**Background**
Makers of dry-type transformers need a temperature controller for the cabinet door. It reads three three-wire Pt100 probes in the windings, shows phase and temperature, starts the fans, and signals alarm, trip and fault. Staff walk past it daily but seldom change a setting.

**Goals**
- Readable from 4 m.
- Power switch, fuse and settings are worked from the front. They are shielded from a stray hand, reached with one finger at 3 to 10 N, and leave both hands free.
- One person fits it from the front, without drilling the door.
- 20,000 a year, at a factory cost of €35 at most.

**Constraints**
- Door 1 to 4 mm thick, cut-out 152 x 77 mm; the body passes with 0.5 to 2 mm to spare.
- Front within 180 x 95 mm, whatever is open or shut. At most 125 mm behind the door's front face, over the terminals.
- Mass at most 500 g.
- Supply 170 to 250 V, 50 Hz, at most 10 VA.
- Contacts at 220 V: fans 10 A, the other three 5 A. Wires to 2.5 mm².
- Probe cable: 25-pin plug to IEC 60807-3, screws 47.04 mm apart. Fuse: 5 x 20 mm, IEC 60127.
- Mains to probe circuits: 6 mm creepage, 2 kV for one minute.
- Each rear plug is pushed in with up to 80 N. A hand may lean with 30 N on anything that stands out in front.
- Air at -10 to 50 °C; IP20 behind the door.

We have board assembly lines, a sheet-metal shop, and milling and turning. Outside suppliers mould and die-cast, extrude, stamp, print labels, cut film and make cables.

## Design

**What the brief loads**

Three loads shape the housing: 80 N from behind on a plug, 30 N on whatever folds out in front, and a long life in a warm cabinet. The electrical load is small. The mains wires carry 0.05 A at 170 V, which is 8.5 VA. The 10 A passes only through the fan terminals, their relay and the tracks between.

**Digits above, controls below**

At 250 times the digit's height, 4 m asks for 16 mm. A 0.56 inch digit (14 mm) is too small, so I take the 0.8 inch one, whose segments stand 18.9 mm high. Five digits and a column of six lamps span 121 mm.

Controls beside them would need another 16 mm for the fuse holder's flange and 10.6 mm for a column of keys. That makes 148 mm, the whole inside of a body that fills the cut-out, with no gaps. So the controls go in a recessed strip below, and the front becomes 160 x 80 mm.

**A lying main board**

An upright board could measure at most 148 x 73 mm, or 10,800 mm². A lying one gives 13,200 mm² and brings both connectors straight to the rear wall. The terminal header (85.3 mm) and the sensor socket (53 mm) fit side by side there.

A small upright board carries digits, lamps and keys. An eight-way header and socket join the two boards, so no wires run between them. The terminals end 112 mm behind the door's front.

Three-wire probes matter: at 0.385 Ω per degree, 1 Ω of uncorrected lead would read 2.6 degrees wrong. The main board therefore measures the third wire too.

**A plastic sleeve for mass and cost**

The case has about 59,000 mm² of wall. In 1 mm steel that is 463 g, nearly the whole allowance. In 2 mm ABS it is about 130 g.

An extruded aluminium sleeve is lighter than steel, but it needs earthing, end plates and vents cut in every piece. At 20,000 a year a mould pays for vents, catches and screw seats at once. I choose flame-retardant ABS V0 for case, bezel, cover, keys and clamps.

The body is 151 x 75.6 mm at its mouth and narrows rearward by 0.5 degrees of draft. Screw heads sit in grooves under the floor. Over the front heads the height is 76.0 mm, still 1.0 mm less than the cut-out.

The 6 W lost over 0.06 m² at 8 W/m²K warms the walls by about 12.5 K. Thirty-six side vents, 1.6 mm high, let out the warmer air inside.

**Holding on to the door**

Four sprung tongues catch behind the door, so one person can let go. Each bends 2.8 mm to pass, over 19.25 mm of length: 3 × 2 × 2.8 / (2 × 19.25²) = 2.3 % strain. Ramps on their barbs suit doors of 1 to 4 mm. But the tongues stay bent, and ABS relaxes, so they can't be the lasting hold.

Two clamps take over. Each hooks into two windows in a side and drives a 4 x 65 screw against the door's back, set to about 60 N. Flanges on the case, 155.4 mm across and hidden in the bezel's rim, bear on the door's front. The pull therefore need not pass through the latches that hold the bezel.

The terminal plug is pushed 24.6 mm below the clamps and tips the unit about the flanges' upper ends, 37 mm above them. The clamps must then give 80 × (37 + 24.6) / 37 = 133 N together. The sensor plug asks for 129 N, but sits 44 mm off the middle, and the clamps stand about 80 mm to either side. The nearer one must give 129 × (80 + 44) / 160 = 100 N, well above its setting.

**A cover that stays open**

A cover hinged at the top would fall on the fingers. This one folds down 90 degrees and rests on a stop that reaches 8 mm behind its pins.

A 30 N hand on the lip, 27.3 mm out, puts 102 N on the stop and 132 N on the pins. If one 4.4 mm pin takes it all, its root sees 132 × 1.33 / 8.36 = 21 MPa. ABS yields at about 40.

The pins turn in blind holes. The cover is sprung in half shut, one pin after the other. Two bumps overlap the bezel by about 0.3 mm to hold it shut.

**Keys, switch and fuse**

Each key cap is pressed on the square head of a soldered switch. Its ears stand 0.3 mm behind the strip, so the bezel doesn't hold it down.

The rocker snaps into the bezel; a nut holds the fuse holder. Live runs through fuse, then rocker, on three 0.75 mm² wires. A clip on the main board keeps their movement off the tabs.

**Making it**

- Case: one deep core, with slides for the side openings and for the screw holes below. This asks for draft and even walls.
- Bezel: parted at its rear rim, with slides for latch windows, pivot holes and lugs.
- Cover: slides form its pins, bumps and nail grips.
- Clamps: parted along the middle, with one slide for the bore.
- Key caps: cored and drafted.
- Smoked polycarbonate overlay and black polyester mask: cut on steel-rule dies, so both are flat with round corners.
- Boards: routed FR4.

Digits, switches, fuse parts, connectors, screws, board inserts and the wire clip are catalogue parts. The terminal block is rated 12 A.

**Order of assembly**

1. Solder and test the boards.
2. Fit rocker and fuse holder in the bezel, then screw on the display board with its key caps.
3. Push on the four wire receptacles while the bezel's back is open.
4. Plug on the main board, connect the harness and close its clip.
5. Slide the case over until it latches. Fit four M3 screws from below and the two jack posts.
6. Add the terminal plug, mask, overlay, fuse and cover.
7. Calibrate and test. Pack the clamps loose, since they don't pass the cut-out.

**Check against the brief**

- Reading from 4 m: met by the 250 rule; glare on the film is to be tested.
- Shielded controls, both hands free: met. Opening at 3 to 10 N: to be tested.
- Fitting without drilling: met. From the front: met for insertion only, and missed for the clamps, which are hooked in and tightened from behind. Before release, a fastening that is fitted and tightened from the front must replace them. To be worked out are where its screws pass the bezel and the boards, how its jaws go through the cut-out with the body and then spread behind a door of 1 to 4 mm, how they hold against the 80 N push, and how screws that a hand can touch stay insulated from the mains. The model doesn't have it yet and still shows the clamps.
- Cut-out: met, with 1.0 mm to spare in width and in height over the screw heads.
- Front: met, about 160 x 84 mm of the 180 x 95 allowed, and 87 mm high while the cover swings. The shut cover's stop hangs 3.6 mm below the bezel.
- Depth: met, 112 mm of 125.
- Mass: met, 430 g of 500.
- Supply: 8.5 VA estimated at 170 V; the full range is to be tested.
- Contacts: the terminals' 12 A exceeds 10 A, but their derating in 50 °C air must be worked out from the maker's curve; heating of relays and tracks at 10 A and 5 A is to be tested.
- Wires, probe plug and fuse: met by 2.5 mm² terminals, a 25-pin socket with posts 47.04 mm apart and a 5 x 20 mm holder.
- Insulation: the last terminal pin stands 6.8 mm from the socket's flange. Solder pads take from that, and the model has no pads or tracks yet; the layout must show 6 mm throughout. The 2 kV test is to be done.
- 80 N push: not shown yet. At the 60 N setting the flange lifts beside the nearer clamp, whose pull then rises to 100 N. The new fastening must keep more than 100 N on each side, even after the plastic relaxes, and is then to be tested.
- 30 N on the cover: not shown yet. The pins' 21 MPa leaves out the notch at their sharp roots and the weaker ABS in warm air; work out both, and round the roots. Seats and stop are to be tested.
- Air temperature: to be tested. IP20: met; the largest open windows behind the door, 4.5 x 6 and 6.5 x 4 mm, admit neither a 12.5 mm ball nor the 12 mm test finger.
- Cost: not costed; parts, moulds and assembly at 20,000 a year must be added up against €35 before release. Moulded snap fits, stock digits and die-cut films serve it.

I accept some limits. Nothing seals the cover. The fuse cap needs a screwdriver. The relay circuits need their own fuses upstream, because this fuse protects only the controller's supply. Removing the bezel means reaching two screws behind the door.

design.py (build123d, millimetres) builds the pieces and their assembly, and ends with product, the parts list, where each made piece names the folder of its shop programs. Its other words: bodies: what moves as one, the first standing still; joins: how the copies of a body hold; joints: a tree, each at 0 in the pose drawn; after: joints that move first; holds_by: the pair that keeps a setting, or hand, or load; stops: copies that meet at the end of a range; order: each copy with the way it comes from, and how far; show: about six seconds of the product at work; stands: false if it is held, hung or bolted down; mounted: what a wall, door or bench holds; comes_out: pulls right out; along: threaded on before the wire is fixed; beside: lies by the product; yearly: how many are made in a year; spec: the ratings, loads, sizes and flows of such a product; turn: leaves its place by turning; tools: tool points with their payload; harnesses: wires and cables with their ends, holds and runs, cut to length. Part 1 of 2:

FILE: design.py
import math

from build123d import *

# x and z count from the middle of the front, y from the display face rearward.

WALL, DRAFT, LEAST_DRAFT, PLAY, CORNER_R = 2, 1, 0.5, 0.2, 3
SIDES, SLOPE = (-1, 1), math.tan(math.radians(LEAST_DRAFT))

# Bezel
FRONT_W, FRONT_H, BEZEL_D, FLANGE_Y = 160, 80, 14, 10
BROW_Z, STRIP_W, STRIP_Y = -8, 153.6, 4.5
LEDGE_Y, LEDGE_Z = 0.5, -32.6
OVERLAY_W, OVERLAY_H, OVERLAY_T, OVERLAY_Z = 155.5, 43.5, 0.5, 16
LATCH_Z, LATCH_W, LATCH_WINDOW_H = 2, 12.5, 15.5
LATCH_HOOK = 1.6
DIGIT_X, DIGIT_Z, DIGIT_W, DIGIT_H = (-41.5, -12, 8, 28, 48), 15.5, 19.8, 27.7
DIGIT_Y, DIGIT_T = OVERLAY_T + 0.1, 10
LAMPS = [(-61.5, 30 - 6 * n) for n in range(6)]  # behind the six legends
ROCKER_AT, FUSE_AT = (-41.5, -20), (-12.5, -18.5)
KEYS = [(15 + 18 * n, -18.5) for n in range(3)]
BOSSES = [(-67.3, 15), (65, 28), (63, -3.5), (4, -3.5)]
BOSS_D, PILOT_D, SCREW_D, SCREW_L = 5.8, 2.4, 2.9, 8

# Key caps
KEY_A, KEY_B, KEY_SLANT, KEY_PROUD = 6.5, 3.7, 45, 2.5
KEY_WALL, KEY_FLANGE, KEY_GRIP = 1.2, 1.2, 0.1
KEY_PLAY, KEY_RELIEF, KEY_RELIEF_W = 0.3, 0.6, 9.6
KEY_Y = STRIP_Y + WALL + KEY_PLAY
KEY_H = KEY_Y - STRIP_Y + KEY_PROUD

# Cover, about its pivot
PIVOT_Y, PIVOT_Z, PIN_D, PIN_L, GUSSET_W = 4, -35.6, 4.4, 2.8, 3
PIN_LEAD, FIT_ANGLE = 0.5, 55
COVER_TIP, COVER_HEEL, COVER_FACE, COVER_T, COVER_LIP = -27.3, 4, -7.4, 2, 4.5
COVER_RIM, COVER_TIP_R, LIP_T, CHEEK_T = FLANGE_Y - PIVOT_Y, 4.5, 3, 3
PIN_TIP = FRONT_W / 2 - CHEEK_T - PIN_L
COVER_STOP, STOP_REACH, STOP_L = -FRONT_H / 2 - PIVOT_Z, 8, 13
CATCH_OUT, CATCH_UP, CATCH_R, CATCH_H = 22, 3.8, 1.7, 0.6
GRIP_AT, GRIP_L, GRIP_H, GRIP_DEPTH = (-15.5, -4.7), 18, 4.5, 0.8
AXIS_Z = -PIVOT_Z - COVER_FACE

# Case, for a door cut-out of 152 x 77
CASE_W, CASE_H, REAR_Y, COLLAR_Y, CASE_CHAMFER = 151, 75.6, 116, 41, 4
VENT_H, VENT_PITCH = 1.6, 3.3
VENTS = [(50, 9.2, 20), (91, 9.2, 30), (68, 24, 25)]  # y, z and length of each group of three
TONGUE_Z, TONGUE_W, TONGUE_TIP, TONGUE_ROOT = 25.4, 12.4, 14.5, 38.5
BARB_FOOT, BARB_H, BARB_Y = 1, 3.3, 19
BRIDGE_Y, BRIDGE_Z, BRIDGE_L, BRIDGE_PITCH, BRIDGE_SLIT = 99.5, 23, 24.5, 5, 1
RIB_Z, RIB_X = 14.7, 68
DOOR_FLANGE_W, DOOR_FLANGE_H, DOOR_FLANGE_T = 2.2, 74, 1.8
CLAMP_WINDOWS = [(45, 4.5, 6), (71, 6.5, 4)]  # y, length, height

# Door clamps
CLAMP_W, CLAMP_FRONT, CLAMP_REAR, CLAMP_TOE, CLAMP_THREAD_L = 9, 41, 75, 1.6, 10
CLAMP_SCREW_D, CLAMP_SCREW_L, CLAMP_SCREW_OUT = 4, 65, 15
CLAMPS_AT = [(-86, 30), (-98, 30)]

# Boards
BOARD_T, DISPLAY_W, DISPLAY_TOP, DISPLAY_FOOT, DISPLAY_NOTCH_Z = 1.6, 143, 33.5, -30, -4
DISPLAY_Y = DIGIT_Y + DIGIT_T
DISPLAY_BACK, SCREEN_Y = DISPLAY_Y + BOARD_T, DISPLAY_Y - PLAY
MAIN_Z, MAIN_W, MAIN_FRONT, MAIN_NOSE_W, RAIL_X, END_PLAY = -30.5, 144.6, 21, 136, 71, 0.3
MAIN_TOP, INNER_Y = MAIN_Z + BOARD_T, REAR_Y - WALL
PITCH, LINK_X, RAMP_PITCH = 2.54, 33, 42
CREEPAGE_SLOT_L, CREEPAGE_SLOT_W = 18, 1.5

# Four M3 screws from below hold the main board; the front two pass through the bezel's lugs
FIX_X, LUG_Y, SPACER_Y, FIX_D, FIX_L, FIX_HOLE = (-35.6, 52), 27, 78, 3, 8, 3.4
GROOVE_W, GROOVE_H, LUG_W = 7, 1.7, 10
INSERT_D, INSERT_HOLE, INSERT_NUT_H, SPACER_H = 5.6, 4.2, 1.5, 3

# Mains harness: its JST VH header and the twist-lock clip stand on the main board
MAINS_AT, MAINS_PITCH = (-61, 72), 3.96
MAINS_WIRE, MAINS_AMPS = "0.75 mm2", 0.05
CLIP_AT, CLIP_H, CLIP_BORE, CLIP_W, CLIP_WALL = (-44, 40), 18, 5, 2.5, 1.2
CLIP_HOLE, CLIP_FOOT_D, CLIP_BARB, CLIP_ARROW_L = 4.8, 8, 0.6, 5
BRANCHES = {  # free length from the clip to each end, and x, y and height over the main board where the fitter leads it
    "plug": (56, -58, 58, 32), "fuse in": (28, -30, 37, 12), "fuse out": (37, -30, 28, 13),
    "switch in": (38, -58, 31, 13), "switch out": (42, -28, 31, 22)}

# Catalogue units
ROCKER_SWITCH_L = 21  # rim length, in front of the panel
ROCKER_SWITCH_W = 15  # rim width
ROCKER_SWITCH_RIM = 2  # rim thickness
ROCKER_SWITCH_CUT_L = 19.2  # cut-out length
ROCKER_SWITCH_CUT_W = 13  # cut-out width
ROCKER_SWITCH_PANEL_MIN = 0.8  # thinnest panel
ROCKER_SWITCH_PANEL_MAX = 2.5  # thickest panel
ROCKER_SWITCH_DEPTH = 12.5  # body depth behind the panel's front, without the tabs
ROCKER_SWITCH_TILT = 10  # tilt of the rocker to either side
ROCKER_SWITCH_TAB_W = 4.8  # width of the push-on tabs
ROCKER_SWITCH_TAB_L = 7.5  # length of the tabs
ROCKER_SWITCH_TABS = [[0, 0], [7, 0]]  # tabs' places, x and y

TACT_SWITCH_W = 6  # body, both ways
TACT_SWITCH_H = 7.3  # height of the button's top over the board
TACT_SWITCH_HB = 3.5  # height of the body over the board
TACT_SWITCH_BUTTON = 3.5  # button diameter
TACT_SWITCH_RIM = 4.3  # height of the button's round part; below H if a square head for a cap stands on it
TACT_SWITCH_SQ = 2.4  # side of the square head, 0 if none
TACT_SWITCH_PX = 6.5  # terminals apart along x, middle of hole or pad
TACT_SWITCH_PY = 4.5  # terminals apart along y
TACT_SWITCH_LEG = 0.7  # terminal width
TACT_SWITCH_PIN = 3.5  # terminal length below the board's top, 0 for surface mount
TACT_SWITCH_SPAN = 7  # width over the terminals
TACT_SWITCH_TRAVEL = 0.25  # stroke of the button

PIN_HEADER_P = 2.54  # pitch of the pins and of the rows
PIN_HEADER_N = 8  # pins in a row
PIN_HEADER_ROWS = 1  # rows
PIN_HEADER_L = 20.32  # length of the plastic bar
PIN_HEADER_WIDE = 2.54  # width of the plastic bar
PIN_HEADER_BAR = 2.54  # thickness of the plastic bar along the pins
PIN_HEADER_PIN = 0.64  # side of the square pin
PIN_HEADER_OUT = 6  # length of pin that mates, beyond the bar
PIN_HEADER_TAIL = 3  # pin below the board's top
PIN_HEADER_ANGLE = 90  # 0 straight, 90 angled
PIN_HEADER_BACK = 1.5  # from the front board row to the bar, when angled

PIN_SOCKET_P = 2.54  # pitch of the contacts and of the rows
PIN_SOCKET_N = 8  # contacts in a row
PIN_SOCKET_ROWS = 1  # rows
PIN_SOCKET_L = 20.32  # length of the strip
PIN_SOCKET_WIDE = 2.5  # width of the strip
PIN_SOCKET_HIGH = 8.5  # height above the board
PIN_SOCKET_SLOT = 0.9  # side of each square opening
PIN_SOCKET_DEEP = 6.5  # depth that a pin enters
PIN_SOCKET_TAIL = 3  # board pin below the strip
PIN_SOCKET_LEG = 0.6  # width of the board pin
LINK_Y, LINK_Z = DISPLAY_BACK + PIN_SOCKET_HIGH + END_PLAY + PIN_HEADER_BAR + PIN_HEADER_BACK, MAIN_TOP + PIN_HEADER_WIDE / 2

HOLDER_FLANGE_D, HOLDER_PROUD, CAP_D = 16, 3, 12
HOLDER_D, HOLDER_FLATS, HOLDER_L, HOLDER_THREAD_L, NUT_T = 12.5, 11.4, 26, 10, 3.5  # for a hole of 12.8 with flats at 11.7
CAP_THREAD_D, CAP_THREAD_L, SIDE_TAB_UP = 9, 6, 5.3
FUSE_D, FUSE_L, FUSE_TOP = 5.2, 20, -3  # IEC 60127 cartridge
TERMINAL_X, TERMINAL_PITCH, POLES, TERMINAL_W, TERMINAL_H, PLUG_NOSE = -28, 7.62, 11, 85.3, 8.6, 8
DSUB_X, DSUB_W, DSUB_H, DSUB_SCREWS, DSUB_PITCH, DSUB_ROWS = 44, 53, 12.5, 47.04, 2.77, 2.84  # IEC 60807-3
POST_D, POST_PITCH, POST_H, POST_STUD = 2.85, 0.635, 4.5, 6  # 4-40 UNC

ON = (Align.CENTER, Align.CENTER, Align.MIN)
UNDER = (Align.CENTER, Align.CENTER, Align.MAX)
BEFORE = (Align.CENTER, Align.MAX, Align.CENTER)


def row(count, pitch, y=0):
    return [((n - (count - 1) / 2) * pitch, y) for n in range(count)]


# Solder pins about each unit's origin, in the order of their numbers
DIGIT_PINS = row(5, PITCH, -11) + row(5, -PITCH, 11)
TACT_PINS = row(2, TACT_SWITCH_PX, TACT_SWITCH_PY / 2) + row(2, TACT_SWITCH_PX, -TACT_SWITCH_PY / 2)
LINK_PINS = row(PIN_HEADER_N, PIN_HEADER_P)
TERMINAL_PINS = row(POLES, TERMINAL_PITCH, -10)
DSUB_PINS = row(13, DSUB_PITCH, -7.7 - DSUB_ROWS) + row(12, DSUB_PITCH, -7.7)
DSUB_LOCKS = row(2, DSUB_SCREWS, -7.7 - DSUB_ROWS / 2)


def facing(y):
    """The plane at depth y that looks at the user."""
    return Plane.XZ.offset(-y)


def side_faces(part, plane):
    return [face for face in part.faces() if abs(face.normal_at().dot(plane.z_dir)) < 1e-6]


def between(u0, u1, v0, v1, mode=Mode.ADD):
    """A sketch rectangle by its four sides."""
    return Polygon((u0, v0), (u1, v0), (u1, v1), (u0, v1), align=None, mode=mode)


def ridge_z(y):
    """The top of the ridges in the case's floor, which rise with its draft."""
    return WALL + GROOVE_H - CASE_H / 2 + (y - FLANGE_Y) * SLOPE


def bezel_form(inset):
    """The bezel's outside, or with an inset its hollow."""
    with BuildPart() as form:
        with BuildSketch(facing(BEZEL_D)):
            Rectangle(FRONT_W - 2 * inset, FRONT_H - 2 * inset)
        extrude(amount=BEZEL_D - inset)
        corners = form.edges().filter_by(Axis.Y).group_by(Axis.Z)
        fillet(corners[-1], CORNER_R - inset)
        if not inset:
            fillet(corners[0], WALL)
        with BuildSketch(Plane.YZ):  # control strip and hinge ledge
            between(0, STRIP_Y + inset, LEDGE_Z - inset, BROW_Z + inset)
            between(0, LEDGE_Y + inset, -FRONT_H, LEDGE_Z)
        extrude(amount=FRONT_W, both=True, mode=Mode.SUBTRACT)
        with BuildSketch(facing(FLANGE_Y + inset)):  # rebates for the cover's cheeks
            between(STRIP_W / 2 - inset, FRONT_W, -FRONT_H, BROW_Z + inset)
            mirror(about=Plane.YZ)
        extrude(amount=BEZEL_D, mode=Mode.SUBTRACT)
        draft(side_faces(form, Plane.XZ), facing(BEZEL_D), DRAFT)
        if not inset:
            ledge = form.edges().filter_by(Axis.X).filter_by_position(Axis.Y, LEDGE_Y - 0.1, LEDGE_Y + 0.1).sort_by(Axis.Z)
            fillet(ledge[0], 3.2)  # lets the cover swing past
            fillet(ledge[-1], 1.5)
        fillet(form.faces().sort_by(Axis.Y)[0].edges(), 0.6)
    return form.part


def make_bezel():
    with BuildPart() as bezel:
        add(bezel_form(0))
        add(bezel_form(WALL), mode=Mode.SUBTRACT)
        with BuildSketch(facing(FLANGE_Y)):  # room for the case's mouth
            RectangleRounded(CASE_W + 2 * PLAY, CASE_H, CORNER_R)
        extrude(amount=FLANGE_Y - BEZEL_D, mode=Mode.SUBTRACT)
        for x, z in BOSSES:
            with Locations(facing(DISPLAY_Y) * Pos(x, z)):
                Cone(BOSS_D / 2, BOSS_D / 2 + 0.15, DISPLAY_Y - OVERLAY_T - 1, align=ON)
                Cone(PILOT_D / 2, PILOT_D / 2 - 0.12, DISPLAY_Y - OVERLAY_T - 1.4, align=ON, mode=Mode.SUBTRACT)
        with BuildSketch(facing(WALL)):  # ribs that the case's mouth stops on
            with GridLocations(40, FRONT_H - 2 * WALL - 3, 4, 2):
                Rectangle(1.3, 4)
        extrude(amount=WALL - FLANGE_Y, taper=LEAST_DRAFT)
        with BuildSketch(facing(WALL)):  # pads behind the pivot holes
            between(PIN_TIP - WALL, (STRIP_W - WALL) / 2, PIVOT_Z - 2.8, PIVOT_Z + 2.3)
            mirror(about=Plane.YZ)
        extrude(amount=WALL - PIVOT_Y - PIN_D, taper=DRAFT)
        for x in FIX_X:  # lugs that are screwed between the case's floor and the main board
            for y in (STRIP_Y + 1, LUG_Y + LUG_W / 2):
                lean = (LUG_Y - 3 - y) * SLOPE
                with BuildSketch(facing(y) * Pos(x, 0)):
                    between(-LUG_W / 2 - lean, LUG_W / 2 + lean, ridge_z(y), MAIN_Z + lean)
            loft()
            with Locations((x, LUG_Y, MAIN_Z)):
                Cylinder(FIX_HOLE / 2, FIX_L, mode=Mode.SUBTRACT)
        chamfer(bezel.edges().group_by(Axis.Y)[-1], 0.6)
        with BuildSketch(facing(WALL)):  # light screen between the lamps
            SlotArc(Edge.make_line(LAMPS[0], LAMPS[-1]), 6.8)
        extrude(amount=WALL - SCREEN_Y, taper=DRAFT)
        with Locations(facing(SCREEN_Y)), Locations(*LAMPS):
            Cone(2.1, 2, SCREEN_Y, align=ON, mode=Mode.SUBTRACT)
        with BuildSketch(facing(0)):
            with Locations((0, OVERLAY_Z)):
                RectangleRounded(OVERLAY_W + 2 * PLAY, OVERLAY_H + 2 * PLAY, 0.6)
        extrude(amount=-OVERLAY_T, mode=Mode.SUBTRACT)
        with BuildSketch(facing(0)):
            with Locations(*[(x, DIGIT_Z) for x in DIGIT_X]):
                Rectangle(DIGIT_W + 3 * PLAY, DIGIT_H + 3 * PLAY)
            with Locations(*KEYS):
                Ellipse(KEY_A + 1.5 * PLAY, KEY_B + 1.5 * PLAY, rotation=KEY_SLANT)
            with Locations(ROCKER_AT):
                Rectangle(ROCKER_SWITCH_CUT_W, ROCKER_SWITCH_CUT_L)
            with Locations(FUSE_AT):
                add(flatted(HOLDER_D + 0.3, HOLDER_FLATS + 0.3))
        extrude(amount=-FLANGE_Y, mode=Mode.SUBTRACT)
        for side in SIDES:
            with Locations((side * FRONT_W / 2, (STRIP_Y + FLANGE_Y) / 2, LATCH_Z)):  # latch window
                Box(3 * WALL, FLANGE_Y - STRIP_Y + 2 * PLAY, LATCH_WINDOW_H, mode=Mode.SUBTRACT)
            with Locations((side * (FRONT_W / 2 - 0.4), 3, LATCH_Z)):  # ridge before it
                Box(1, 1, LATCH_WINDOW_H)
            with Locations((side * (STRIP_W / 2 + CATCH_R - CATCH_H), PIVOT_Y + CATCH_UP, PIVOT_Z + CATCH_OUT)):  # catch dimple
                Sphere(CATCH_R, rotation=(0, 0, 90), mode=Mode.SUBTRACT)
        add(pivot_socket(), mode=Mode.SUBTRACT)
        mirror(pivot_socket(), about=Plane.YZ, mode=Mode.SUBTRACT)
    return bezel.part


def pivot_socket():
    with BuildPart() as socket:  # a blind hole, closed all round
        with BuildSketch(Plane.YZ.offset(PIN_TIP - PLAY) * Pos(PIVOT_Y, PIVOT_Z)):
            Circle((PIN_D + PLAY) / 2)
        extrude(amount=BEZEL_D)
    return socket.part


def flatted(d, flats):
    with BuildSketch() as section:
        Circle(d / 2)
        Rectangle(flats, d + 1, mode=Mode.INTERSECT)
    return section.sketch


def case_form(inset):
    """The case's outside, or with an inset its hollow."""
    with BuildPart() as form:
        for end, ease, size in ((COLLAR_Y, fillet, CORNER_R - inset), (REAR_Y, chamfer, CASE_CHAMFER - 0.6 * inset)):
            with BuildPart() as sleeve:  # a round-cornered collar fills the door's cut-out; behind it the edges are chamfered
                with BuildSketch(facing(FLANGE_Y)):
                    Rectangle(CASE_W - 2 * inset, CASE_H - 2 * inset)
                extrude(amount=FLANGE_Y + inset - end)
                draft(side_faces(sleeve, Plane.XZ), facing(FLANGE_Y), -LEAST_DRAFT)
                ease(sleeve.edges().group_by(Axis.Y)[1], size)
        fillet(form.faces().sort_by(Axis.Y)[-1].edges(), 0.5 if inset else 1)
        for x in FIX_X:  # grooves for the screw heads, which stand inside as ridges
            for y in (LUG_Y - GROOVE_W / 2 - inset, REAR_Y):
                half = GROOVE_W / 2 + inset + (y - LUG_Y) * SLOPE
                with BuildSketch(facing(y)):
                    between(x - half, x + half, -FRONT_H / 2, ridge_z(y) - WALL + inset)
            loft(mode=Mode.SUBTRACT)
    return form.part


def make_case():
    skin, hook = CASE_W / 2, FRONT_W / 2 - WALL + LATCH_HOOK
    with BuildPart() as case:
        add(case_form(0))
        add(case_form(WALL), mode=Mode.SUBTRACT)
        with BuildSketch(facing(BEZEL_D)):  # flanges inside the bezel's rim bear on the door and take the clamps' pull
            between(skin - 1, skin + DOOR_FLANGE_W, -DOOR_FLANGE_H / 2, DOOR_FLANGE_H / 2)
            mirror(about=Plane.YZ)
        extrude(amount=DOOR_FLANGE_T)
        with BuildSketch(Plane.YZ):
            for y, z, length in VENTS:
                with Locations((y, z), (y, -z)), GridLocations(0, VENT_PITCH, 1, 3):
                    Rectangle(length, VENT_H)
            with Locations((BRIDGE_Y, BRIDGE_Z), (BRIDGE_Y, -BRIDGE_Z)), GridLocations(0, BRIDGE_PITCH, 1, 2):
                Rectangle(BRIDGE_L, BRIDGE_SLIT)
            for y, length, height in CLAMP_WINDOWS:
                with Locations((y, 0)):
                    Rectangle(length, height)
            with Locations((0, TONGUE_Z), (0, -TONGUE_Z)):  # slits that free the sprung door catches
                Rectangle(2 * TONGUE_TIP, TONGUE_W + VENT_H)
                with GridLocations(0, TONGUE_W + VENT_H, 1, 2):
                    Rectangle(2 * TONGUE_ROOT, VENT_H)
        extrude(amount=CASE_W, both=True, mode=Mode.SUBTRACT)
        with BuildSketch(Plane.XY.offset(TONGUE_Z), Plane.XY.offset(-TONGUE_Z)):
            with Locations((skin, 0)):  # the barb's front ramp bears on the edge of a door 1 to 4 thick and draws the bezel up
                Polygon((-1, TONGUE_TIP), (BARB_FOOT, TONGUE_TIP), (BARB_H, BARB_Y), (BARB_H, BARB_Y + 0.5), (-1, BARB_Y + 10), align=None)
            mirror(about=Plane.YZ)
        extrude(amount=TONGUE_W / 2, both=True)
        with BuildSketch(Plane.XY.offset(LATCH_Z)):  # latches that spring into the bezel's windows
            Polygon((skin - WALL, FLANGE_Y), (skin - WALL, FLANGE_Y - 1.5), (skin + 0.7, FLANGE_Y - 2.5), (skin + 0.9, STRIP_Y + 0.5),
                    (skin + 2.1, STRIP_Y + 0.5), (hook, FLANGE_Y - 2.8), (hook, FLANGE_Y), (skin + 2.2, FLANGE_Y),
                    (skin - 0.5, BEZEL_D + 1), (skin - 1, FLANGE_Y), align=None)
            mirror(about=Plane.YZ)
        extrude(amount=LATCH_W / 2, both=True)
        with Locations(*[(side * hook, FLANGE_Y - 1.5, LATCH_Z) for side in SIDES]):  # pits for a screwdriver
            Cylinder(1.1, 1.2, rotation=(0, 90, 0), mode=Mode.SUBTRACT)
        with BuildSketch(facing(INNER_Y + 1)):  # ribs that stiffen the walls behind the latches and clamps
            with Locations((0, RIB_Z), (0, -RIB_Z)):
                between(RIB_X, skin - 1, -1.3, 1.3)
            mirror(about=Plane.YZ)
        extrude(amount=INNER_Y - BEZEL_D, taper=LEAST_DRAFT)
        with BuildSketch(*[Plane.YZ.offset(x) * Pos(INNER_Y, MAIN_Z) for x, _ in row(4, RAMP_PITCH)]):  # ramps under the board's rear edge
            Polygon((1, -5), (1, 0), (-2.5, 0), (-9, -5), align=None)
        extrude(amount=0.7, both=True)
        with BuildSketch(facing(INNER_Y + 1)):  # flared rails over its corners
            between(RAIL_X, RAIL_X + 3, MAIN_TOP, MAIN_TOP + 2.4)
            mirror(about=Plane.YZ)
        extrude(amount=8, taper=5)
        with Locations(*[(x, y, ridge_z(y)) for x in FIX_X for y in (LUG_Y, SPACER_Y)]):
            Cylinder(FIX_HOLE / 2, FIX_L, mode=Mode.SUBTRACT)
        with BuildSketch(facing(REAR_Y)):  # openings for the terminals and the IEC 60807-3 socket
            with Locations((TERMINAL_X, MAIN_TOP + TERMINAL_H / 2)):
                Rectangle(TERMINAL_W + 4 * PLAY, TERMINAL_H + 4 * PLAY)
            with Locations((DSUB_X, MAIN_TOP + DSUB_H / 2)):
                add(d_shape(42.5, 11))
                with Locations(*row(2, DSUB_SCREWS)):
                    Circle(1.75)
        extrude(amount=WALL, mode=Mode.SUBTRACT)
    return case.part


def d_shape(width, height):
    with BuildSketch() as shape:
        Trapezoid(width, height, 80, rotation=180)
        fillet(shape.vertices(), 2.5)
    return shape.sketch


def cover_form(cheek, floor, end):
    """The cover's outside, or with its wall thicknesses its hollow."""
    rim = Plane.XY.offset(COVER_RIM)
    with BuildPart() as form:
        with BuildSketch(rim):
            between(cheek - FRONT_W / 2, FRONT_W / 2 - cheek, COVER_TIP + end, COVER_HEEL - end)
        extrude(amount=COVER_FACE + floor - COVER_RIM)
        draft(side_faces(form, rim), rim, -LEAST_DRAFT)
    return form.part


def make_cover():
    inside = FRONT_W / 2 - CHEEK_T
    with BuildPart() as cover:
        add(cover_form(0, 0, 0))
        tip, heel = cover.edges().filter_by(Axis.X).group_by(Axis.Z)[-1].sort_by(Axis.Y)
        fillet(tip, COVER_TIP_R)
        fillet(heel, COVER_HEEL)
        fillet(cover.faces().sort_by(Axis.Z)[0].edges(), 0.8)
        add(cover_form(CHEEK_T + GUSSET_W, COVER_T, LIP_T), mode=Mode.SUBTRACT)  # leaves a gusset along each cheek
        with BuildPart(mode=Mode.SUBTRACT):  # leaves lip, heel and cheeks; these have no step inside
            add(cover_form(CHEEK_T, COVER_STOP - COVER_FACE, -1))
            with BuildSketch(Plane.YZ):
                between(COVER_TIP - 2, COVER_TIP / 2, COVER_FACE, COVER_FACE + COVER_LIP)
            extrude(amount=FRONT_W, both=True, mode=Mode.SUBTRACT)
        with BuildSketch(Plane.XY.offset(COVER_FACE) * Pos(0, STOP_REACH - STOP_L / 2)):  # stop that bears under the bezel
            RectangleRounded(FRONT_W - 2 * (WALL + PLAY), STOP_L, 1.5)
        extrude(amount=COVER_STOP - COVER_FACE)
        for side in SIDES:
            with BuildSketch(Plane.YZ.offset(side * inside)):  # pivot pin; the cover bows to let the second one in
                Circle(PIN_D / 2)
            extrude(amount=-side * PIN_L)
            chamfer(cover.faces().sort_by_distance((side * PIN_TIP, 0, 0))[0].edges(), PIN_LEAD)
            with Locations((side * (inside + CATCH_R - CATCH_H), -CATCH_OUT, CATCH_UP)):  # catch bump
                Sphere(CATCH_R, arc_size1=0, rotation=(0, -side * 90, 0), align=ON)
            with BuildSketch(Plane.YZ.offset(side * FRONT_W / 2) * Pos(GRIP_AT)):  # nail grip
                with BuildLine():
                    arc = ThreePointArc((-GRIP_L / 2, 0), (0, GRIP_H), (GRIP_L / 2, 0))
                    Line(arc @ 1, arc @ 0)
                make_face()
            extrude(amount=GRIP_DEPTH, both=True, mode=Mode.SUBTRACT)
    return cover.part


def make_key_cap():
    with BuildPart() as cap:
        for z, less in ((0, 0), (KEY_H, 0.1)):
            with BuildSketch(Plane.XY.offset(z)):
                Ellipse(KEY_A - less, KEY_B - less)
        loft()
        fillet(cap.edges().sort_by(Axis.Z)[-1], 1)
        with BuildSketch():  # ears that stand clear behind the bezel, to both sides of the switch
            Ellipse(KEY_A + KEY_FLANGE, KEY_B + KEY_FLANGE)
            Rectangle(KEY_RELIEF_W, 2 * KEY_A, mode=Mode.SUBTRACT)
        extrude(amount=-KEY_WALL)
        Box(KEY_RELIEF_W, 2 * KEY_A, KEY_RELIEF, align=ON, mode=Mode.SUBTRACT)  # clears the switch's body and its button's shoulder
        with BuildSketch():  # cored ends, and a socket that is pressed on the switch's square head
            Ellipse(KEY_A - 1.5 * KEY_WALL, KEY_B - KEY_WALL)
            Rectangle(2 * TACT_SWITCH_SQ, 2 * KEY_A, mode=Mode.SUBTRACT)
            Rectangle(TACT_SWITCH_SQ - KEY_GRIP, TACT_SWITCH_SQ - KEY_GRIP, rotation=-KEY_SLANT)
        extrude(amount=KEY_Y - DISPLAY_Y + TACT_SWITCH_H, mode=Mode.SUBTRACT)
    return cap.part


def make_door_clamp():
    with BuildPart() as clamp:  # hooks rearward into the case's two side windows; its screw bears on the door's back
        with BuildSketch():
            between(-CLAMP_W / 2, CLAMP_W / 2, CLAMP_FRONT, CLAMP_REAR)
        extrude(amount=CLAMP_W / 2, both=True, taper=LEAST_DRAFT)
        chamfer(clamp.edges().filter_by(Axis.Y).group_by(Axis.X)[-2], 2.5)
        for y, length, height in CLAMP_WINDOWS:
            neck, gap = CLAMP_TOE + 1.5 * PLAY - length, WALL + PLAY / 2
            with BuildSketch(Pos(-CLAMP_W / 2, y + length / 2)):
                Polygon((1, neck), (1, 0), (-gap, 0), (-gap, CLAMP_TOE), (-gap - WALL, CLAMP_TOE), (-gap - WALL, neck), align=None)
            extrude(amount=height / 2 - PLAY, both=True)
        add(clamp_bore(), mode=Mode.SUBTRACT)
    return clamp.part


def clamp_bore():
    with BuildPart() as bore:
        with Locations(facing(CLAMP_FRONT + CLAMP_THREAD_L)):
            Cone(0.42 * CLAMP_SCREW_D, 0.39 * CLAMP_SCREW_D, CLAMP_THREAD_L, align=ON)
            Cone(CLAMP_SCREW_D / 2 + 0.5, CLAMP_SCREW_D / 2 + PLAY, CLAMP_REAR - CLAMP_FRONT - CLAMP_THREAD_L, align=UNDER)
    return bore.part


def make_overlay():
    with BuildPart() as overlay:
        with BuildSketch():
            RectangleRounded(OVERLAY_W, OVERLAY_H, 0.6)
        extrude(amount=OVERLAY_T / 2)
    return overlay.part


def make_light_mask():
    with BuildPart() as mask:  # black adhesive film under the smoked overlay, against stray light
        add(make_overlay())
        with BuildSketch(Pos(0, -OVERLAY_Z)):
            for first, last in ((DIGIT_X[0], DIGIT_X[0]), (DIGIT_X[1], DIGIT_X[-1])):
                with Locations(((first + last) / 2, DIGIT_Z)):
                    RectangleRounded(last - first + DIGIT_W - 1, DIGIT_H - 1, 1.5)
            with Locations(*LAMPS):
                Circle(1.5)
        extrude(amount=OVERLAY_T, mode=Mode.SUBTRACT)
    return mask.part


def make_display_board():
    with BuildPart() as board:
        with BuildSketch() as outline:
            between(-DISPLAY_W / 2, DISPLAY_W / 2, DISPLAY_FOOT, DISPLAY_TOP)
            between(-DISPLAY_W, 0, -FRONT_H, DISPLAY_NOTCH_Z, Mode.SUBTRACT)  # clear of the rocker and the fuse holder
            fillet(outline.vertices(), 1.5)
            with Locations(*BOSSES):
                Circle(1.6, mode=Mode.SUBTRACT)
            for places, pins in (([(x, DIGIT_Z) for x in DIGIT_X], DIGIT_PINS), (KEYS, TACT_PINS), ([(LINK_X, LINK_Z)], LINK_PINS)):
                with Locations(*places), Locations(*pins):
                    Circle(0.5, mode=Mode.SUBTRACT)
        extrude(amount=BOARD_T)
    return board.part


def make_main_board():
    with BuildPart() as board:
        with BuildSketch() as outline:
            between(-MAIN_W / 2, MAIN_W / 2, COLLAR_Y, INNER_Y - END_PLAY)
            between(-MAIN_NOSE_W / 2, MAIN_NOSE_W / 2, MAIN_FRONT, COLLAR_Y)  # narrower where the door catches bend in
            fillet(outline.vertices(), 1.5)
            for place, pins, d in (((LINK_X, LINK_Y), LINK_PINS, 1), ((DSUB_X, INNER_Y), DSUB_PINS, 1), ((DSUB_X, INNER_Y), DSUB_LOCKS, 3.2),
                                   ((TERMINAL_X, REAR_Y), TERMINAL_PINS, 1.4)):
                with Locations(place), Locations(*pins):
                    Circle(d / 2, mode=Mode.SUBTRACT)
            with Locations(*[(x, y) for x in FIX_X for y in (LUG_Y, SPACER_Y)]):
                Circle(INSERT_HOLE / 2, mode=Mode.SUBTRACT)
            with Locations(CLIP_AT):
                Circle(CLIP_HOLE / 2, mode=Mode.SUBTRACT)
            with Locations((TERMINAL_X + TERMINAL_PITCH / 2, REAR_Y - 5.5)), Locations(TERMINAL_PINS[6], TERMINAL_PINS[8]):
                SlotOverall(CREEPAGE_SLOT_L, CREEPAGE_SLOT_W, rotation=90, mode=Mode.SUBTRACT)  # between alarm, trip and fault
        extrude(amount=BOARD_T)
    return board.part


def make_segments():
    wide, tall, bar = 9.6, 8.6, 1.7
    with BuildPart() as segments:
        with BuildSketch():
            for length, angle, places in ((wide, 0, GridLocations(0, tall, 1, 3)), (tall, 90, GridLocations(wide, tall, 2, 2))):
                tip, half = length / 2 - PLAY, bar / 2
                with places:
                    Polygon((tip, 0), (tip - half, half), (half - tip, half), (-tip, 0), (half - tip, -half), (tip - half, -half),
                            rotation=angle, align=None)
            with Locations((7.5, -tall)):
                Circle(bar / 2)
        extrude(amount=-1)
    return segments.part


def make_digit():
    with BuildPart() as digit:
        Box(DIGIT_W, DIGIT_H, DIGIT_T, align=UNDER)
        add(make_segments(), mode=Mode.SUBTRACT)
        with Locations((0, 0, -DIGIT_T)), Locations(*DIGIT_PINS):
            Cylinder(0.35, 5.5, align=UNDER)
    return digit.part


def make_rocker_switch_housing():
    with BuildPart() as housing:
        with Locations((0, 0, ROCKER_SWITCH_RIM / 2)):
            Box(ROCKER_SWITCH_L, ROCKER_SWITCH_W, ROCKER_SWITCH_RIM)
        fillet(housing.edges().filter_by(Axis.Z), 1)
        chamfer(housing.faces().sort_by(Axis.Z)[-1].edges(), 0.5)
        with Locations((0, 0, -ROCKER_SWITCH_DEPTH / 2)):
            Box(ROCKER_SWITCH_CUT_L - 0.3, ROCKER_SWITCH_CUT_W - 0.3, ROCKER_SWITCH_DEPTH)
        with BuildSketch(Plane.XZ):  # snap wedges at both ends; their slopes take every panel thickness
            end = ROCKER_SWITCH_CUT_L / 2 - 0.2
            Polygon((end, -ROCKER_SWITCH_PANEL_MIN), (end + 0.75, -ROCKER_SWITCH_PANEL_MAX - 0.4), (end, -ROCKER_SWITCH_DEPTH * 0.65), align=None)
            mirror(about=Plane.YZ)
        extrude(amount=ROCKER_SWITCH_CUT_W * 0.22, both=True)
        with Locations((0, 0, -2.5 - ROCKER_SWITCH_L / 10)):  # well for the rocker
            Box(ROCKER_SWITCH_CUT_L - 2.3, ROCKER_SWITCH_CUT_W - 1.7, ROCKER_SWITCH_L, align=(Align.CENTER, Align.CENTER, Align.MIN), mode=Mode.SUBTRACT)
        with Locations(Location((0, 0, ROCKER_SWITCH_RIM / 2), (90, 0, 0))):
            Cylinder(0.65, ROCKER_SWITCH_CUT_W - 0.8, mode=Mode.SUBTRACT)  # the rocker's pivots snap in here
        with Locations(*[(x, y, -ROCKER_SWITCH_DEPTH - ROCKER_SWITCH_TAB_L / 2) for x, y in ROCKER_SWITCH_TABS]):
            Box(0.8, ROCKER_SWITCH_TAB_W, ROCKER_SWITCH_TAB_L)
        with Locations(*[Location((x, y, -ROCKER_SWITCH_DEPTH - ROCKER_SWITCH_TAB_L * 0.6), (0, 90, 0)) for x, y in ROCKER_SWITCH_TABS]):
            Cylinder(ROCKER_SWITCH_TAB_W / 7, 2, mode=Mode.SUBTRACT)
    return housing.part


def make_rocker_switch_rocker():
    r, slope = ROCKER_SWITCH_CUT_L / 2 - 1.3, math.tan(math.radians(ROCKER_SWITCH_TILT))
    top = ROCKER_SWITCH_RIM / 2 + 0.3  # height of the V's bottom above the pivot
    with BuildPart() as level:
        with BuildSketch(Plane.XZ):
            Circle(r)
            Polygon((0, top), (r, top + r * slope), (r, -2), (-r, -2), (-r, top + r * slope), align=None, mode=Mode.INTERSECT)
        extrude(amount=ROCKER_SWITCH_CUT_W / 2 - 1, both=True)
        with Locations(Location((0, 0, 0), (90, 0, 0))):
            Cylinder(0.6, ROCKER_SWITCH_CUT_W - 0.9)
        with BuildSketch(Plane(Location((0.55 * r, 0, top + 0.55 * r * slope), (0, -ROCKER_SWITCH_TILT, 0)))):
            Rectangle(r * 0.4, 0.6)  # I: on
        extrude(amount=-0.2, mode=Mode.SUBTRACT)
        with BuildSketch(Plane(Location((-0.55 * r, 0, top + 0.55 * r * slope), (0, ROCKER_SWITCH_TILT, 0)))):
            Circle(r * 0.2)  # O: off
            Circle(r * 0.2 - 0.5, mode=Mode.SUBTRACT)
        extrude(amount=-0.2, mode=Mode.SUBTRACT)
    with BuildPart() as rocker:
        with Locations(Location((0, 0, ROCKER_SWITCH_RIM / 2), (0, -ROCKER_SWITCH_TILT, 0))):
            add(level.part)
    return rocker.part


def make_tact_switch_body():
    side, pin = TACT_SWITCH_W / 2, TACT_SWITCH_PX / 2
    leg = [(side - 0.3, 1), (side - 0.3, 1.3), (side + 0.7, 1.3), (side + 0.7, 0.3), (TACT_SWITCH_SPAN / 2, 0.3), (TACT_SWITCH_SPAN / 2, 0), (side + 0.4, 0), (side + 0.4, 1)]
    if TACT_SWITCH_PIN:  # kinked, so that it holds in the board until it is soldered
        leg = [(side - 0.3, 1), (side - 0.3, 1.3), (pin + 0.15, 1.3), (pin + 0.15, 0), (TACT_SWITCH_SPAN / 2, -1), (pin + 0.15, -2), (pin + 0.1, -TACT_SWITCH_PIN),
               (pin - 0.1, -TACT_SWITCH_PIN), (pin - 0.15, -2), (TACT_SWITCH_SPAN / 2 - 0.3, -1), (pin - 0.15, 0), (pin - 0.15, 1)]
    with BuildPart() as body:
        with Locations((0, 0, (TACT_SWITCH_HB - 0.4) / 2)):
            Box(TACT_SWITCH_W, TACT_SWITCH_W, TACT_SWITCH_HB - 0.4)
        with Locations((0, 0, TACT_SWITCH_HB - 0.2)):
            Box(TACT_SWITCH_W - 0.3, TACT_SWITCH_W - 0.3, 0.4)  # the steel cover
        with Locations(*[(s * 0.38 * TACT_SWITCH_W, t * 0.38 * TACT_SWITCH_W, TACT_SWITCH_HB + 0.1) for s in (-1, 1) for t in (-1, 1)]):
            Cylinder(0.07 * TACT_SWITCH_W, 0.2)  # the pegs that rivet it on
        with Locations((0, 0, TACT_SWITCH_HB)):
            Cylinder(TACT_SWITCH_BUTTON / 2 + 0.1, 2.6, mode=Mode.SUBTRACT)
        for y in (-TACT_SWITCH_PY / 2, TACT_SWITCH_PY / 2):
            with BuildSketch(Plane.XZ.offset(y)):
                with BuildLine():
                    Polyline(*leg, close=True)
                make_face()
                mirror(about=Plane.YZ)
            extrude(amount=TACT_SWITCH_LEG / 2, both=True)
    return body.part


def make_tact_switch_button():
    with BuildPart() as button:
        with Locations((0, 0, TACT_SWITCH_HB - 0.8)):
            Cylinder(TACT_SWITCH_BUTTON / 2, TACT_SWITCH_RIM - TACT_SWITCH_HB + 0.8, align=(Align.CENTER, Align.CENTER, Align.MIN))
        chamfer(button.faces().sort_by(Axis.Z)[-1].edges(), 0.15)
        if TACT_SWITCH_SQ:
            with Locations((0, 0, (TACT_SWITCH_RIM + TACT_SWITCH_H) / 2)):
                Box(TACT_SWITCH_SQ, TACT_SWITCH_SQ, TACT_SWITCH_H - TACT_SWITCH_RIM)  # a cap presses onto it
    return button.part


def pin_header_helper():
    # the pins; those of an angled header run up from the board, then out along +x
    ys = [(n - (PIN_HEADER_N - 1) / 2) * PIN_HEADER_P for n in range(PIN_HEADER_N)]
    edge = (PIN_HEADER_WIDE - (PIN_HEADER_ROWS - 1) * PIN_HEADER_P) / 2
    with BuildPart() as pins:
        for k in range(PIN_HEADER_ROWS):
            rise = PIN_HEADER_ANGLE / 90 * (edge + k * PIN_HEADER_P) + PIN_HEADER_PIN / 2
            with Locations(*[(-k * PIN_HEADER_P, y, -PIN_HEADER_TAIL) for y in ys]):
                Box(PIN_HEADER_PIN, PIN_HEADER_PIN, PIN_HEADER_TAIL + rise, align=(Align.CENTER, Align.CENTER, Align.MIN))
            start = -PIN_HEADER_ANGLE / 90 * k * PIN_HEADER_P - PIN_HEADER_PIN / 2
            with Locations(Location((0, 0, PIN_HEADER_ANGLE / 90 * edge), (0, PIN_HEADER_ANGLE, 0))):
                with Locations(*[(-k * PIN_HEADER_P, y, start) for y in ys]):
                    Box(PIN_HEADER_PIN, PIN_HEADER_PIN, PIN_HEADER_BACK + PIN_HEADER_BAR + PIN_HEADER_OUT - start, align=(Align.CENTER, Align.CENTER, Align.MIN))
    return pins.part


def make_pin_header_bar():
    edge = (PIN_HEADER_WIDE - (PIN_HEADER_ROWS - 1) * PIN_HEADER_P) / 2
    with BuildPart() as bar:
        with Locations(Location((0, 0, PIN_HEADER_ANGLE / 90 * edge), (0, PIN_HEADER_ANGLE, 0))):
            with Locations((edge - PIN_HEADER_WIDE / 2, 0, PIN_HEADER_BACK + PIN_HEADER_BAR / 2)):
                Box(PIN_HEADER_WIDE, PIN_HEADER_L, PIN_HEADER_BAR)
            notches = [(x, (n - PIN_HEADER_N / 2) * PIN_HEADER_P, PIN_HEADER_BACK + PIN_HEADER_BAR / 2) for n in range(1, PIN_HEADER_N) for x in (edge, edge - PIN_HEADER_WIDE)]
            with Locations(*[Location(at, (0, 0, 45)) for at in notches]):
                Box(PIN_HEADER_P / 4, PIN_HEADER_P / 4, PIN_HEADER_BAR + 1, mode=Mode.SUBTRACT)  # where the strip snaps
        add(pin_header_helper(), mode=Mode.SUBTRACT)
    return bar.part


def make_pin_header_pins():
    return pin_header_helper()


def make_pin_socket_strip():
    places = [(-k * PIN_SOCKET_P, (n - (PIN_SOCKET_N - 1) / 2) * PIN_SOCKET_P) for k in range(PIN_SOCKET_ROWS) for n in range(PIN_SOCKET_N)]
    with BuildPart() as strip:
        with Locations((-(PIN_SOCKET_ROWS - 1) * PIN_SOCKET_P / 2, 0, PIN_SOCKET_HIGH / 2)):
            Box(PIN_SOCKET_WIDE, PIN_SOCKET_L, PIN_SOCKET_HIGH)
        with BuildSketch(Plane.XY.offset(PIN_SOCKET_HIGH)):
            with Locations(*places):
                Rectangle(PIN_SOCKET_SLOT, PIN_SOCKET_SLOT)
        extrude(amount=-PIN_SOCKET_DEEP, mode=Mode.SUBTRACT)
        with BuildSketch(Plane.XY.offset(PIN_SOCKET_HIGH)):
            with Locations(*places):
                Rectangle(1.5 * PIN_SOCKET_SLOT, 1.5 * PIN_SOCKET_SLOT)
        extrude(amount=-0.3 * PIN_SOCKET_SLOT, taper=45, mode=Mode.SUBTRACT)  # leads the pin in
    return strip.part


def make_pin_socket_contacts():
    places = [(-k * PIN_SOCKET_P, (n - (PIN_SOCKET_N - 1) / 2) * PIN_SOCKET_P, 0) for k in range(PIN_SOCKET_ROWS) for n in range(PIN_SOCKET_N)]
    with BuildPart() as contacts:
        with Locations(*places):
            Box(0.25, PIN_SOCKET_LEG, PIN_SOCKET_TAIL, align=(Align.CENTER, Align.CENTER, Align.MAX))
    return contacts.part


def make_fuse_holder():
    with BuildPart() as holder:
        Cylinder(HOLDER_FLANGE_D / 2, HOLDER_PROUD, align=ON)
        fillet(holder.edges().sort_by(Axis.Z)[-1], 0.8)
        extrude(flatted(HOLDER_D, HOLDER_FLATS), -HOLDER_THREAD_L)
        Cylinder(3.8, HOLDER_L, align=UNDER)
        with Locations((0, 0, -HOLDER_L), (0, SIDE_TAB_UP, -HOLDER_THREAD_L)):  # end and side tabs
            Box(ROCKER_SWITCH_TAB_W, 0.8, ROCKER_SWITCH_TAB_L, align=UNDER)
        with Locations((0, 0, 1)):
            Cylinder(CAP_D / 2 + PLAY, HOLDER_PROUD, align=ON, mode=Mode.SUBTRACT)
            Cylinder(CAP_THREAD_D / 2, CAP_THREAD_L + 2.5, align=UNDER, mode=Mode.SUBTRACT)
        Cylinder(FUSE_D / 2 + PLAY, FUSE_L - FUSE_TOP, align=UNDER, mode=Mode.SUBTRACT)
    return holder.part


def make_fuse_cap():
    with BuildPart() as cap:
        with Locations((0, 0, 1)):
            Cylinder(CAP_D / 2, HOLDER_PROUD - 1, align=ON)
            Cylinder(CAP_THREAD_D / 2, CAP_THREAD_L + 1, align=UNDER)
        fillet(cap.edges().sort_by(Axis.Z)[-1], 0.5)
        with BuildSketch(Plane.XY.offset(HOLDER_PROUD)):  # screwdriver recess
            Rectangle(7, 1, rotation=60)
            Rectangle(1, 4, rotation=60)
        extrude(amount=-1.5, mode=Mode.SUBTRACT)
        with Locations((0, 0, FUSE_TOP)):  # sprung sleeve that grips the fuse
            Cylinder(FUSE_D / 2, CAP_THREAD_L, align=UNDER, mode=Mode.SUBTRACT)
    return cap.part


def make_fuse():
    with BuildPart() as fuse:
        Cylinder(FUSE_D / 2 - 0.2, FUSE_L, align=UNDER)
        with Locations((0, 0, 0), (0, 0, 5 - FUSE_L)):
            Cylinder(FUSE_D / 2, 5, align=UNDER)
    return fuse.part


def make_holder_nut():
    with BuildPart() as nut:
        with BuildSketch():
            RegularPolygon(8, 6, major_radius=False)
            Circle(HOLDER_D / 2, mode=Mode.SUBTRACT)
        extrude(amount=-NUT_T)
    return nut.part


def make_wire_clip():
    shank, ring, under = (CLIP_HOLE - PLAY) / 2, CLIP_BORE / 2 + CLIP_WALL, -BOARD_T - PLAY
    with BuildPart() as clip:  # its arrowhead snaps into the board
        with BuildSketch(Plane.XZ):
            Polygon((0, 0), (0, -CLIP_ARROW_L), (shank / 2, -CLIP_ARROW_L), (shank + CLIP_BARB, under), (shank, under), (shank, 0), align=None)
        revolve(axis=Axis.Z)
        Box(CLIP_FOOT_D, CLIP_W, CLIP_H, mode=Mode.INTERSECT)
        with Locations(*row(2, shank)):  # slits that let the barbs give
            Box(CLIP_BARB, CLIP_W, CLIP_ARROW_L - CLIP_WALL, align=UNDER, mode=Mode.SUBTRACT)
        Cylinder(CLIP_FOOT_D / 2, CLIP_WALL, align=ON)
        with BuildSketch(Plane.XZ):  # a stem, and two arms whose knobs are twisted shut round the wires, as one ring
            between(-CLIP_W / 2, CLIP_W / 2, 0, CLIP_H)
            with Locations((0, CLIP_H)):
                Circle(ring)
                Circle(CLIP_BORE / 2, mode=Mode.SUBTRACT)
                with Locations(*row(2, CLIP_W + PLAY, ring + CLIP_WALL / 2)):
                    Circle(CLIP_W / 2)
        extrude(amount=CLIP_W / 2, both=True)
    return clip.part


def make_insert(height):
    with BuildPart() as insert:  # its knurled shank is pressed into the board
        Cylinder(INSERT_D / 2, height, align=ON)
        Cylinder(INSERT_HOLE / 2 + 0.04, BOARD_T - 0.1, align=UNDER)
        Hole(FIX_D / 2)
    return insert.part


def make_terminal_header():
    with BuildPart() as header:
        with Locations((0, 0, TERMINAL_H / 2)):
            Box(TERMINAL_W, 12, TERMINAL_H, align=BEFORE)
            Box(TERMINAL_W - 2, PLUG_NOSE, TERMINAL_H - 2, align=BEFORE, mode=Mode.SUBTRACT)
            with Locations((0, -1)), Locations(*row(POLES, TERMINAL_PITCH)):
                Box(1, PLUG_NOSE, 1, align=BEFORE)
        with Locations((0, -3, TERMINAL_H - 1)):  # groove for the plug's catches
            Box(TERMINAL_W - 2, 2.2, 1.2, align=BEFORE, mode=Mode.SUBTRACT)
        with Locations(*TERMINAL_PINS):
            Cylinder(0.6, 3.5, align=UNDER)
    return header.part


def make_terminal_plug():
    with BuildPart() as plug:
        with Locations((0, 5, 0)):
            Box(POLES * TERMINAL_PITCH, 10, 15, align=ON)
        with Locations((0, 0, TERMINAL_H / 2)):
            Box(TERMINAL_W - 2 - PLAY, PLUG_NOSE - PLAY, TERMINAL_H - 2 - PLAY, align=BEFORE)
        with Locations((0, -3, TERMINAL_H - 1)), Locations(*row(2, 8 * TERMINAL_PITCH)):
            Box(3, 2, 0.8, align=BEFORE)
        with Locations(*row(POLES, TERMINAL_PITCH)):  # contact, wire mouth and screw well of each pole
            with Locations((0, 0, TERMINAL_H / 2)):
                Box(1, PLUG_NOSE, 1, align=BEFORE, mode=Mode.SUBTRACT)
            with Locations((0, 10, TERMINAL_H / 2)):
                Box(3, 7, 3.6, align=BEFORE, mode=Mode.SUBTRACT)
            with Locations((0, 5, 15)):
                Cylinder(2, 6, mode=Mode.SUBTRACT)
                Box(3.6, 0.6, 8, mode=Mode.SUBTRACT)
    return plug.part


def make_sensor_socket():
    face = facing(0) * Pos(0, DSUB_H / 2)
    with BuildPart() as socket:
        with BuildSketch(face):
            RectangleRounded(DSUB_W, DSUB_H, 1)
            with Locations(*row(2, DSUB_SCREWS)):
                Circle(POST_D / 2, mode=Mode.SUBTRACT)
        extrude(amount=POST_STUD - WALL)
        with BuildSketch(face):
            Rectangle(39, DSUB_H)
            between(-DSUB_W / 2, DSUB_W / 2, -DSUB_H / 2, 2.5 - DSUB_H / 2)
        extrude(amount=12.5)
        with BuildSketch(face):
            add(d_shape(39.3, 7.9))  # IEC 60807-3 shell, 38.4 over its round corners
            with Locations(*row(13, DSUB_PITCH, DSUB_ROWS / 2), *row(12, DSUB_PITCH, -DSUB_ROWS / 2)):
                Circle(0.55, mode=Mode.SUBTRACT)
        extrude(amount=-6.2)
        with Locations(*DSUB_PINS):
            Cylinder(0.35, 3.2, align=UNDER)
        with Locations(*DSUB_LOCKS):  # board locks, which also earth the shell
            Box(2.9, 0.8, 3.2, align=UNDER)
    return socket.part


def make_jack_post():
    with BuildPart() as post:
        with BuildSketch():
            RegularPolygon(2.5, 6, major_radius=False, rotation=30)
        extrude(amount=POST_H)
        with Locations((0, 0, 1)):
            Cylinder(POST_D / 2, POST_H, align=ON, mode=Mode.SUBTRACT)
        Cylinder(POST_D / 2, POST_STUD, align=UNDER)
    return post.part

def make_screw(d, length, head_d, head_h, tip_d, tip_l):
    with BuildPart() as screw:
        with BuildSketch(Plane.XZ):
            Polygon((0, -length), (tip_d / 2, -length), (d / 2, tip_l - length), (d / 2, 0), (head_d / 2, 0), (head_d / 2, head_h / 2),
                    (0.3 * head_d, head_h), (0, head_h), align=None)
        revolve(axis=Axis.Z)
        with Locations((0, 0, head_h)), PolarLocations(0, 2, angular_range=180):
            Box(d, d / 4, head_h, mode=Mode.SUBTRACT)
    return screw.part


def at(xz, y):
    """A place in the product at depth y, its z axis toward the user."""
    return Pos(xz[0], y, xz[1] + AXIS_Z) * Rot(90, 0, 0)


def on_main(x, y):
    return Pos(x, y, MAIN_TOP + AXIS_Z)


def point(place, x=0, y=0, z=0):
    return list((place * Pos(x, y, z)).position)


def thread(male, d, pitch, start, end):
    return {"male": male, "d": d, "pitch": pitch, "from": [0, 0, start], "to": [0, 0, end]}


def flag(unit, tab, out):
    """A fully insulated IEC 61210 flag receptacle 4.8 x 0.8; its wire leaves over one edge of the tab."""
    edge = Pos(Vector(out) * ROCKER_SWITCH_TAB_W / 2) * tab
    return {"on": unit, "by": "flag 4.8", "at": point(edge, z=-0.6 * ROCKER_SWITCH_TAB_L), "out": out, "row": REAR}


def branch(end):
    length, x, y, height = BRANCHES[end]
    return ["clip", length, point(on_main(x, y), z=height), end]


def copies(name, count):
    return [f"{name}-{n + 1}" for n in range(count)]


MIDDLE, PIVOT = Pos(0, 0, AXIS_Z), Pos(0, PIVOT_Y, PIVOT_Z + AXIS_Z)
SWITCH, HOLDER = at(ROCKER_AT, STRIP_Y) * Rot(0, 0, 90), at(FUSE_AT, STRIP_Y)
SOCKET, HEADER = at((LINK_X, LINK_Z), DISPLAY_BACK) * Rot(180, 0, 90), on_main(LINK_X, LINK_Y) * Rot(0, 0, -90)
END_TAB, SIDE_TAB = HOLDER * Pos(0, 0, -HOLDER_L), HOLDER * Pos(0, SIDE_TAB_UP, -HOLDER_THREAD_L)
LOWER_TAB, UPPER_TAB = (SWITCH * Pos(x, y, -ROCKER_SWITCH_DEPTH) for x, y in ROCKER_SWITCH_TABS)
CLIP = on_main(*CLIP_AT) * Rot(0, 0, 90)
CLAMPS = [Pos(x, y, CLAMP_W / 2) * Rot(0, 90, 0) for x, y in CLAMPS_AT]
FRONT, REAR, UP, DOWN, LEFT, RIGHT = [0, -1, 0], [0, 1, 0], [0, 0, 1], [0, 0, -1], [-1, 0, 0], [1, 0, 0]
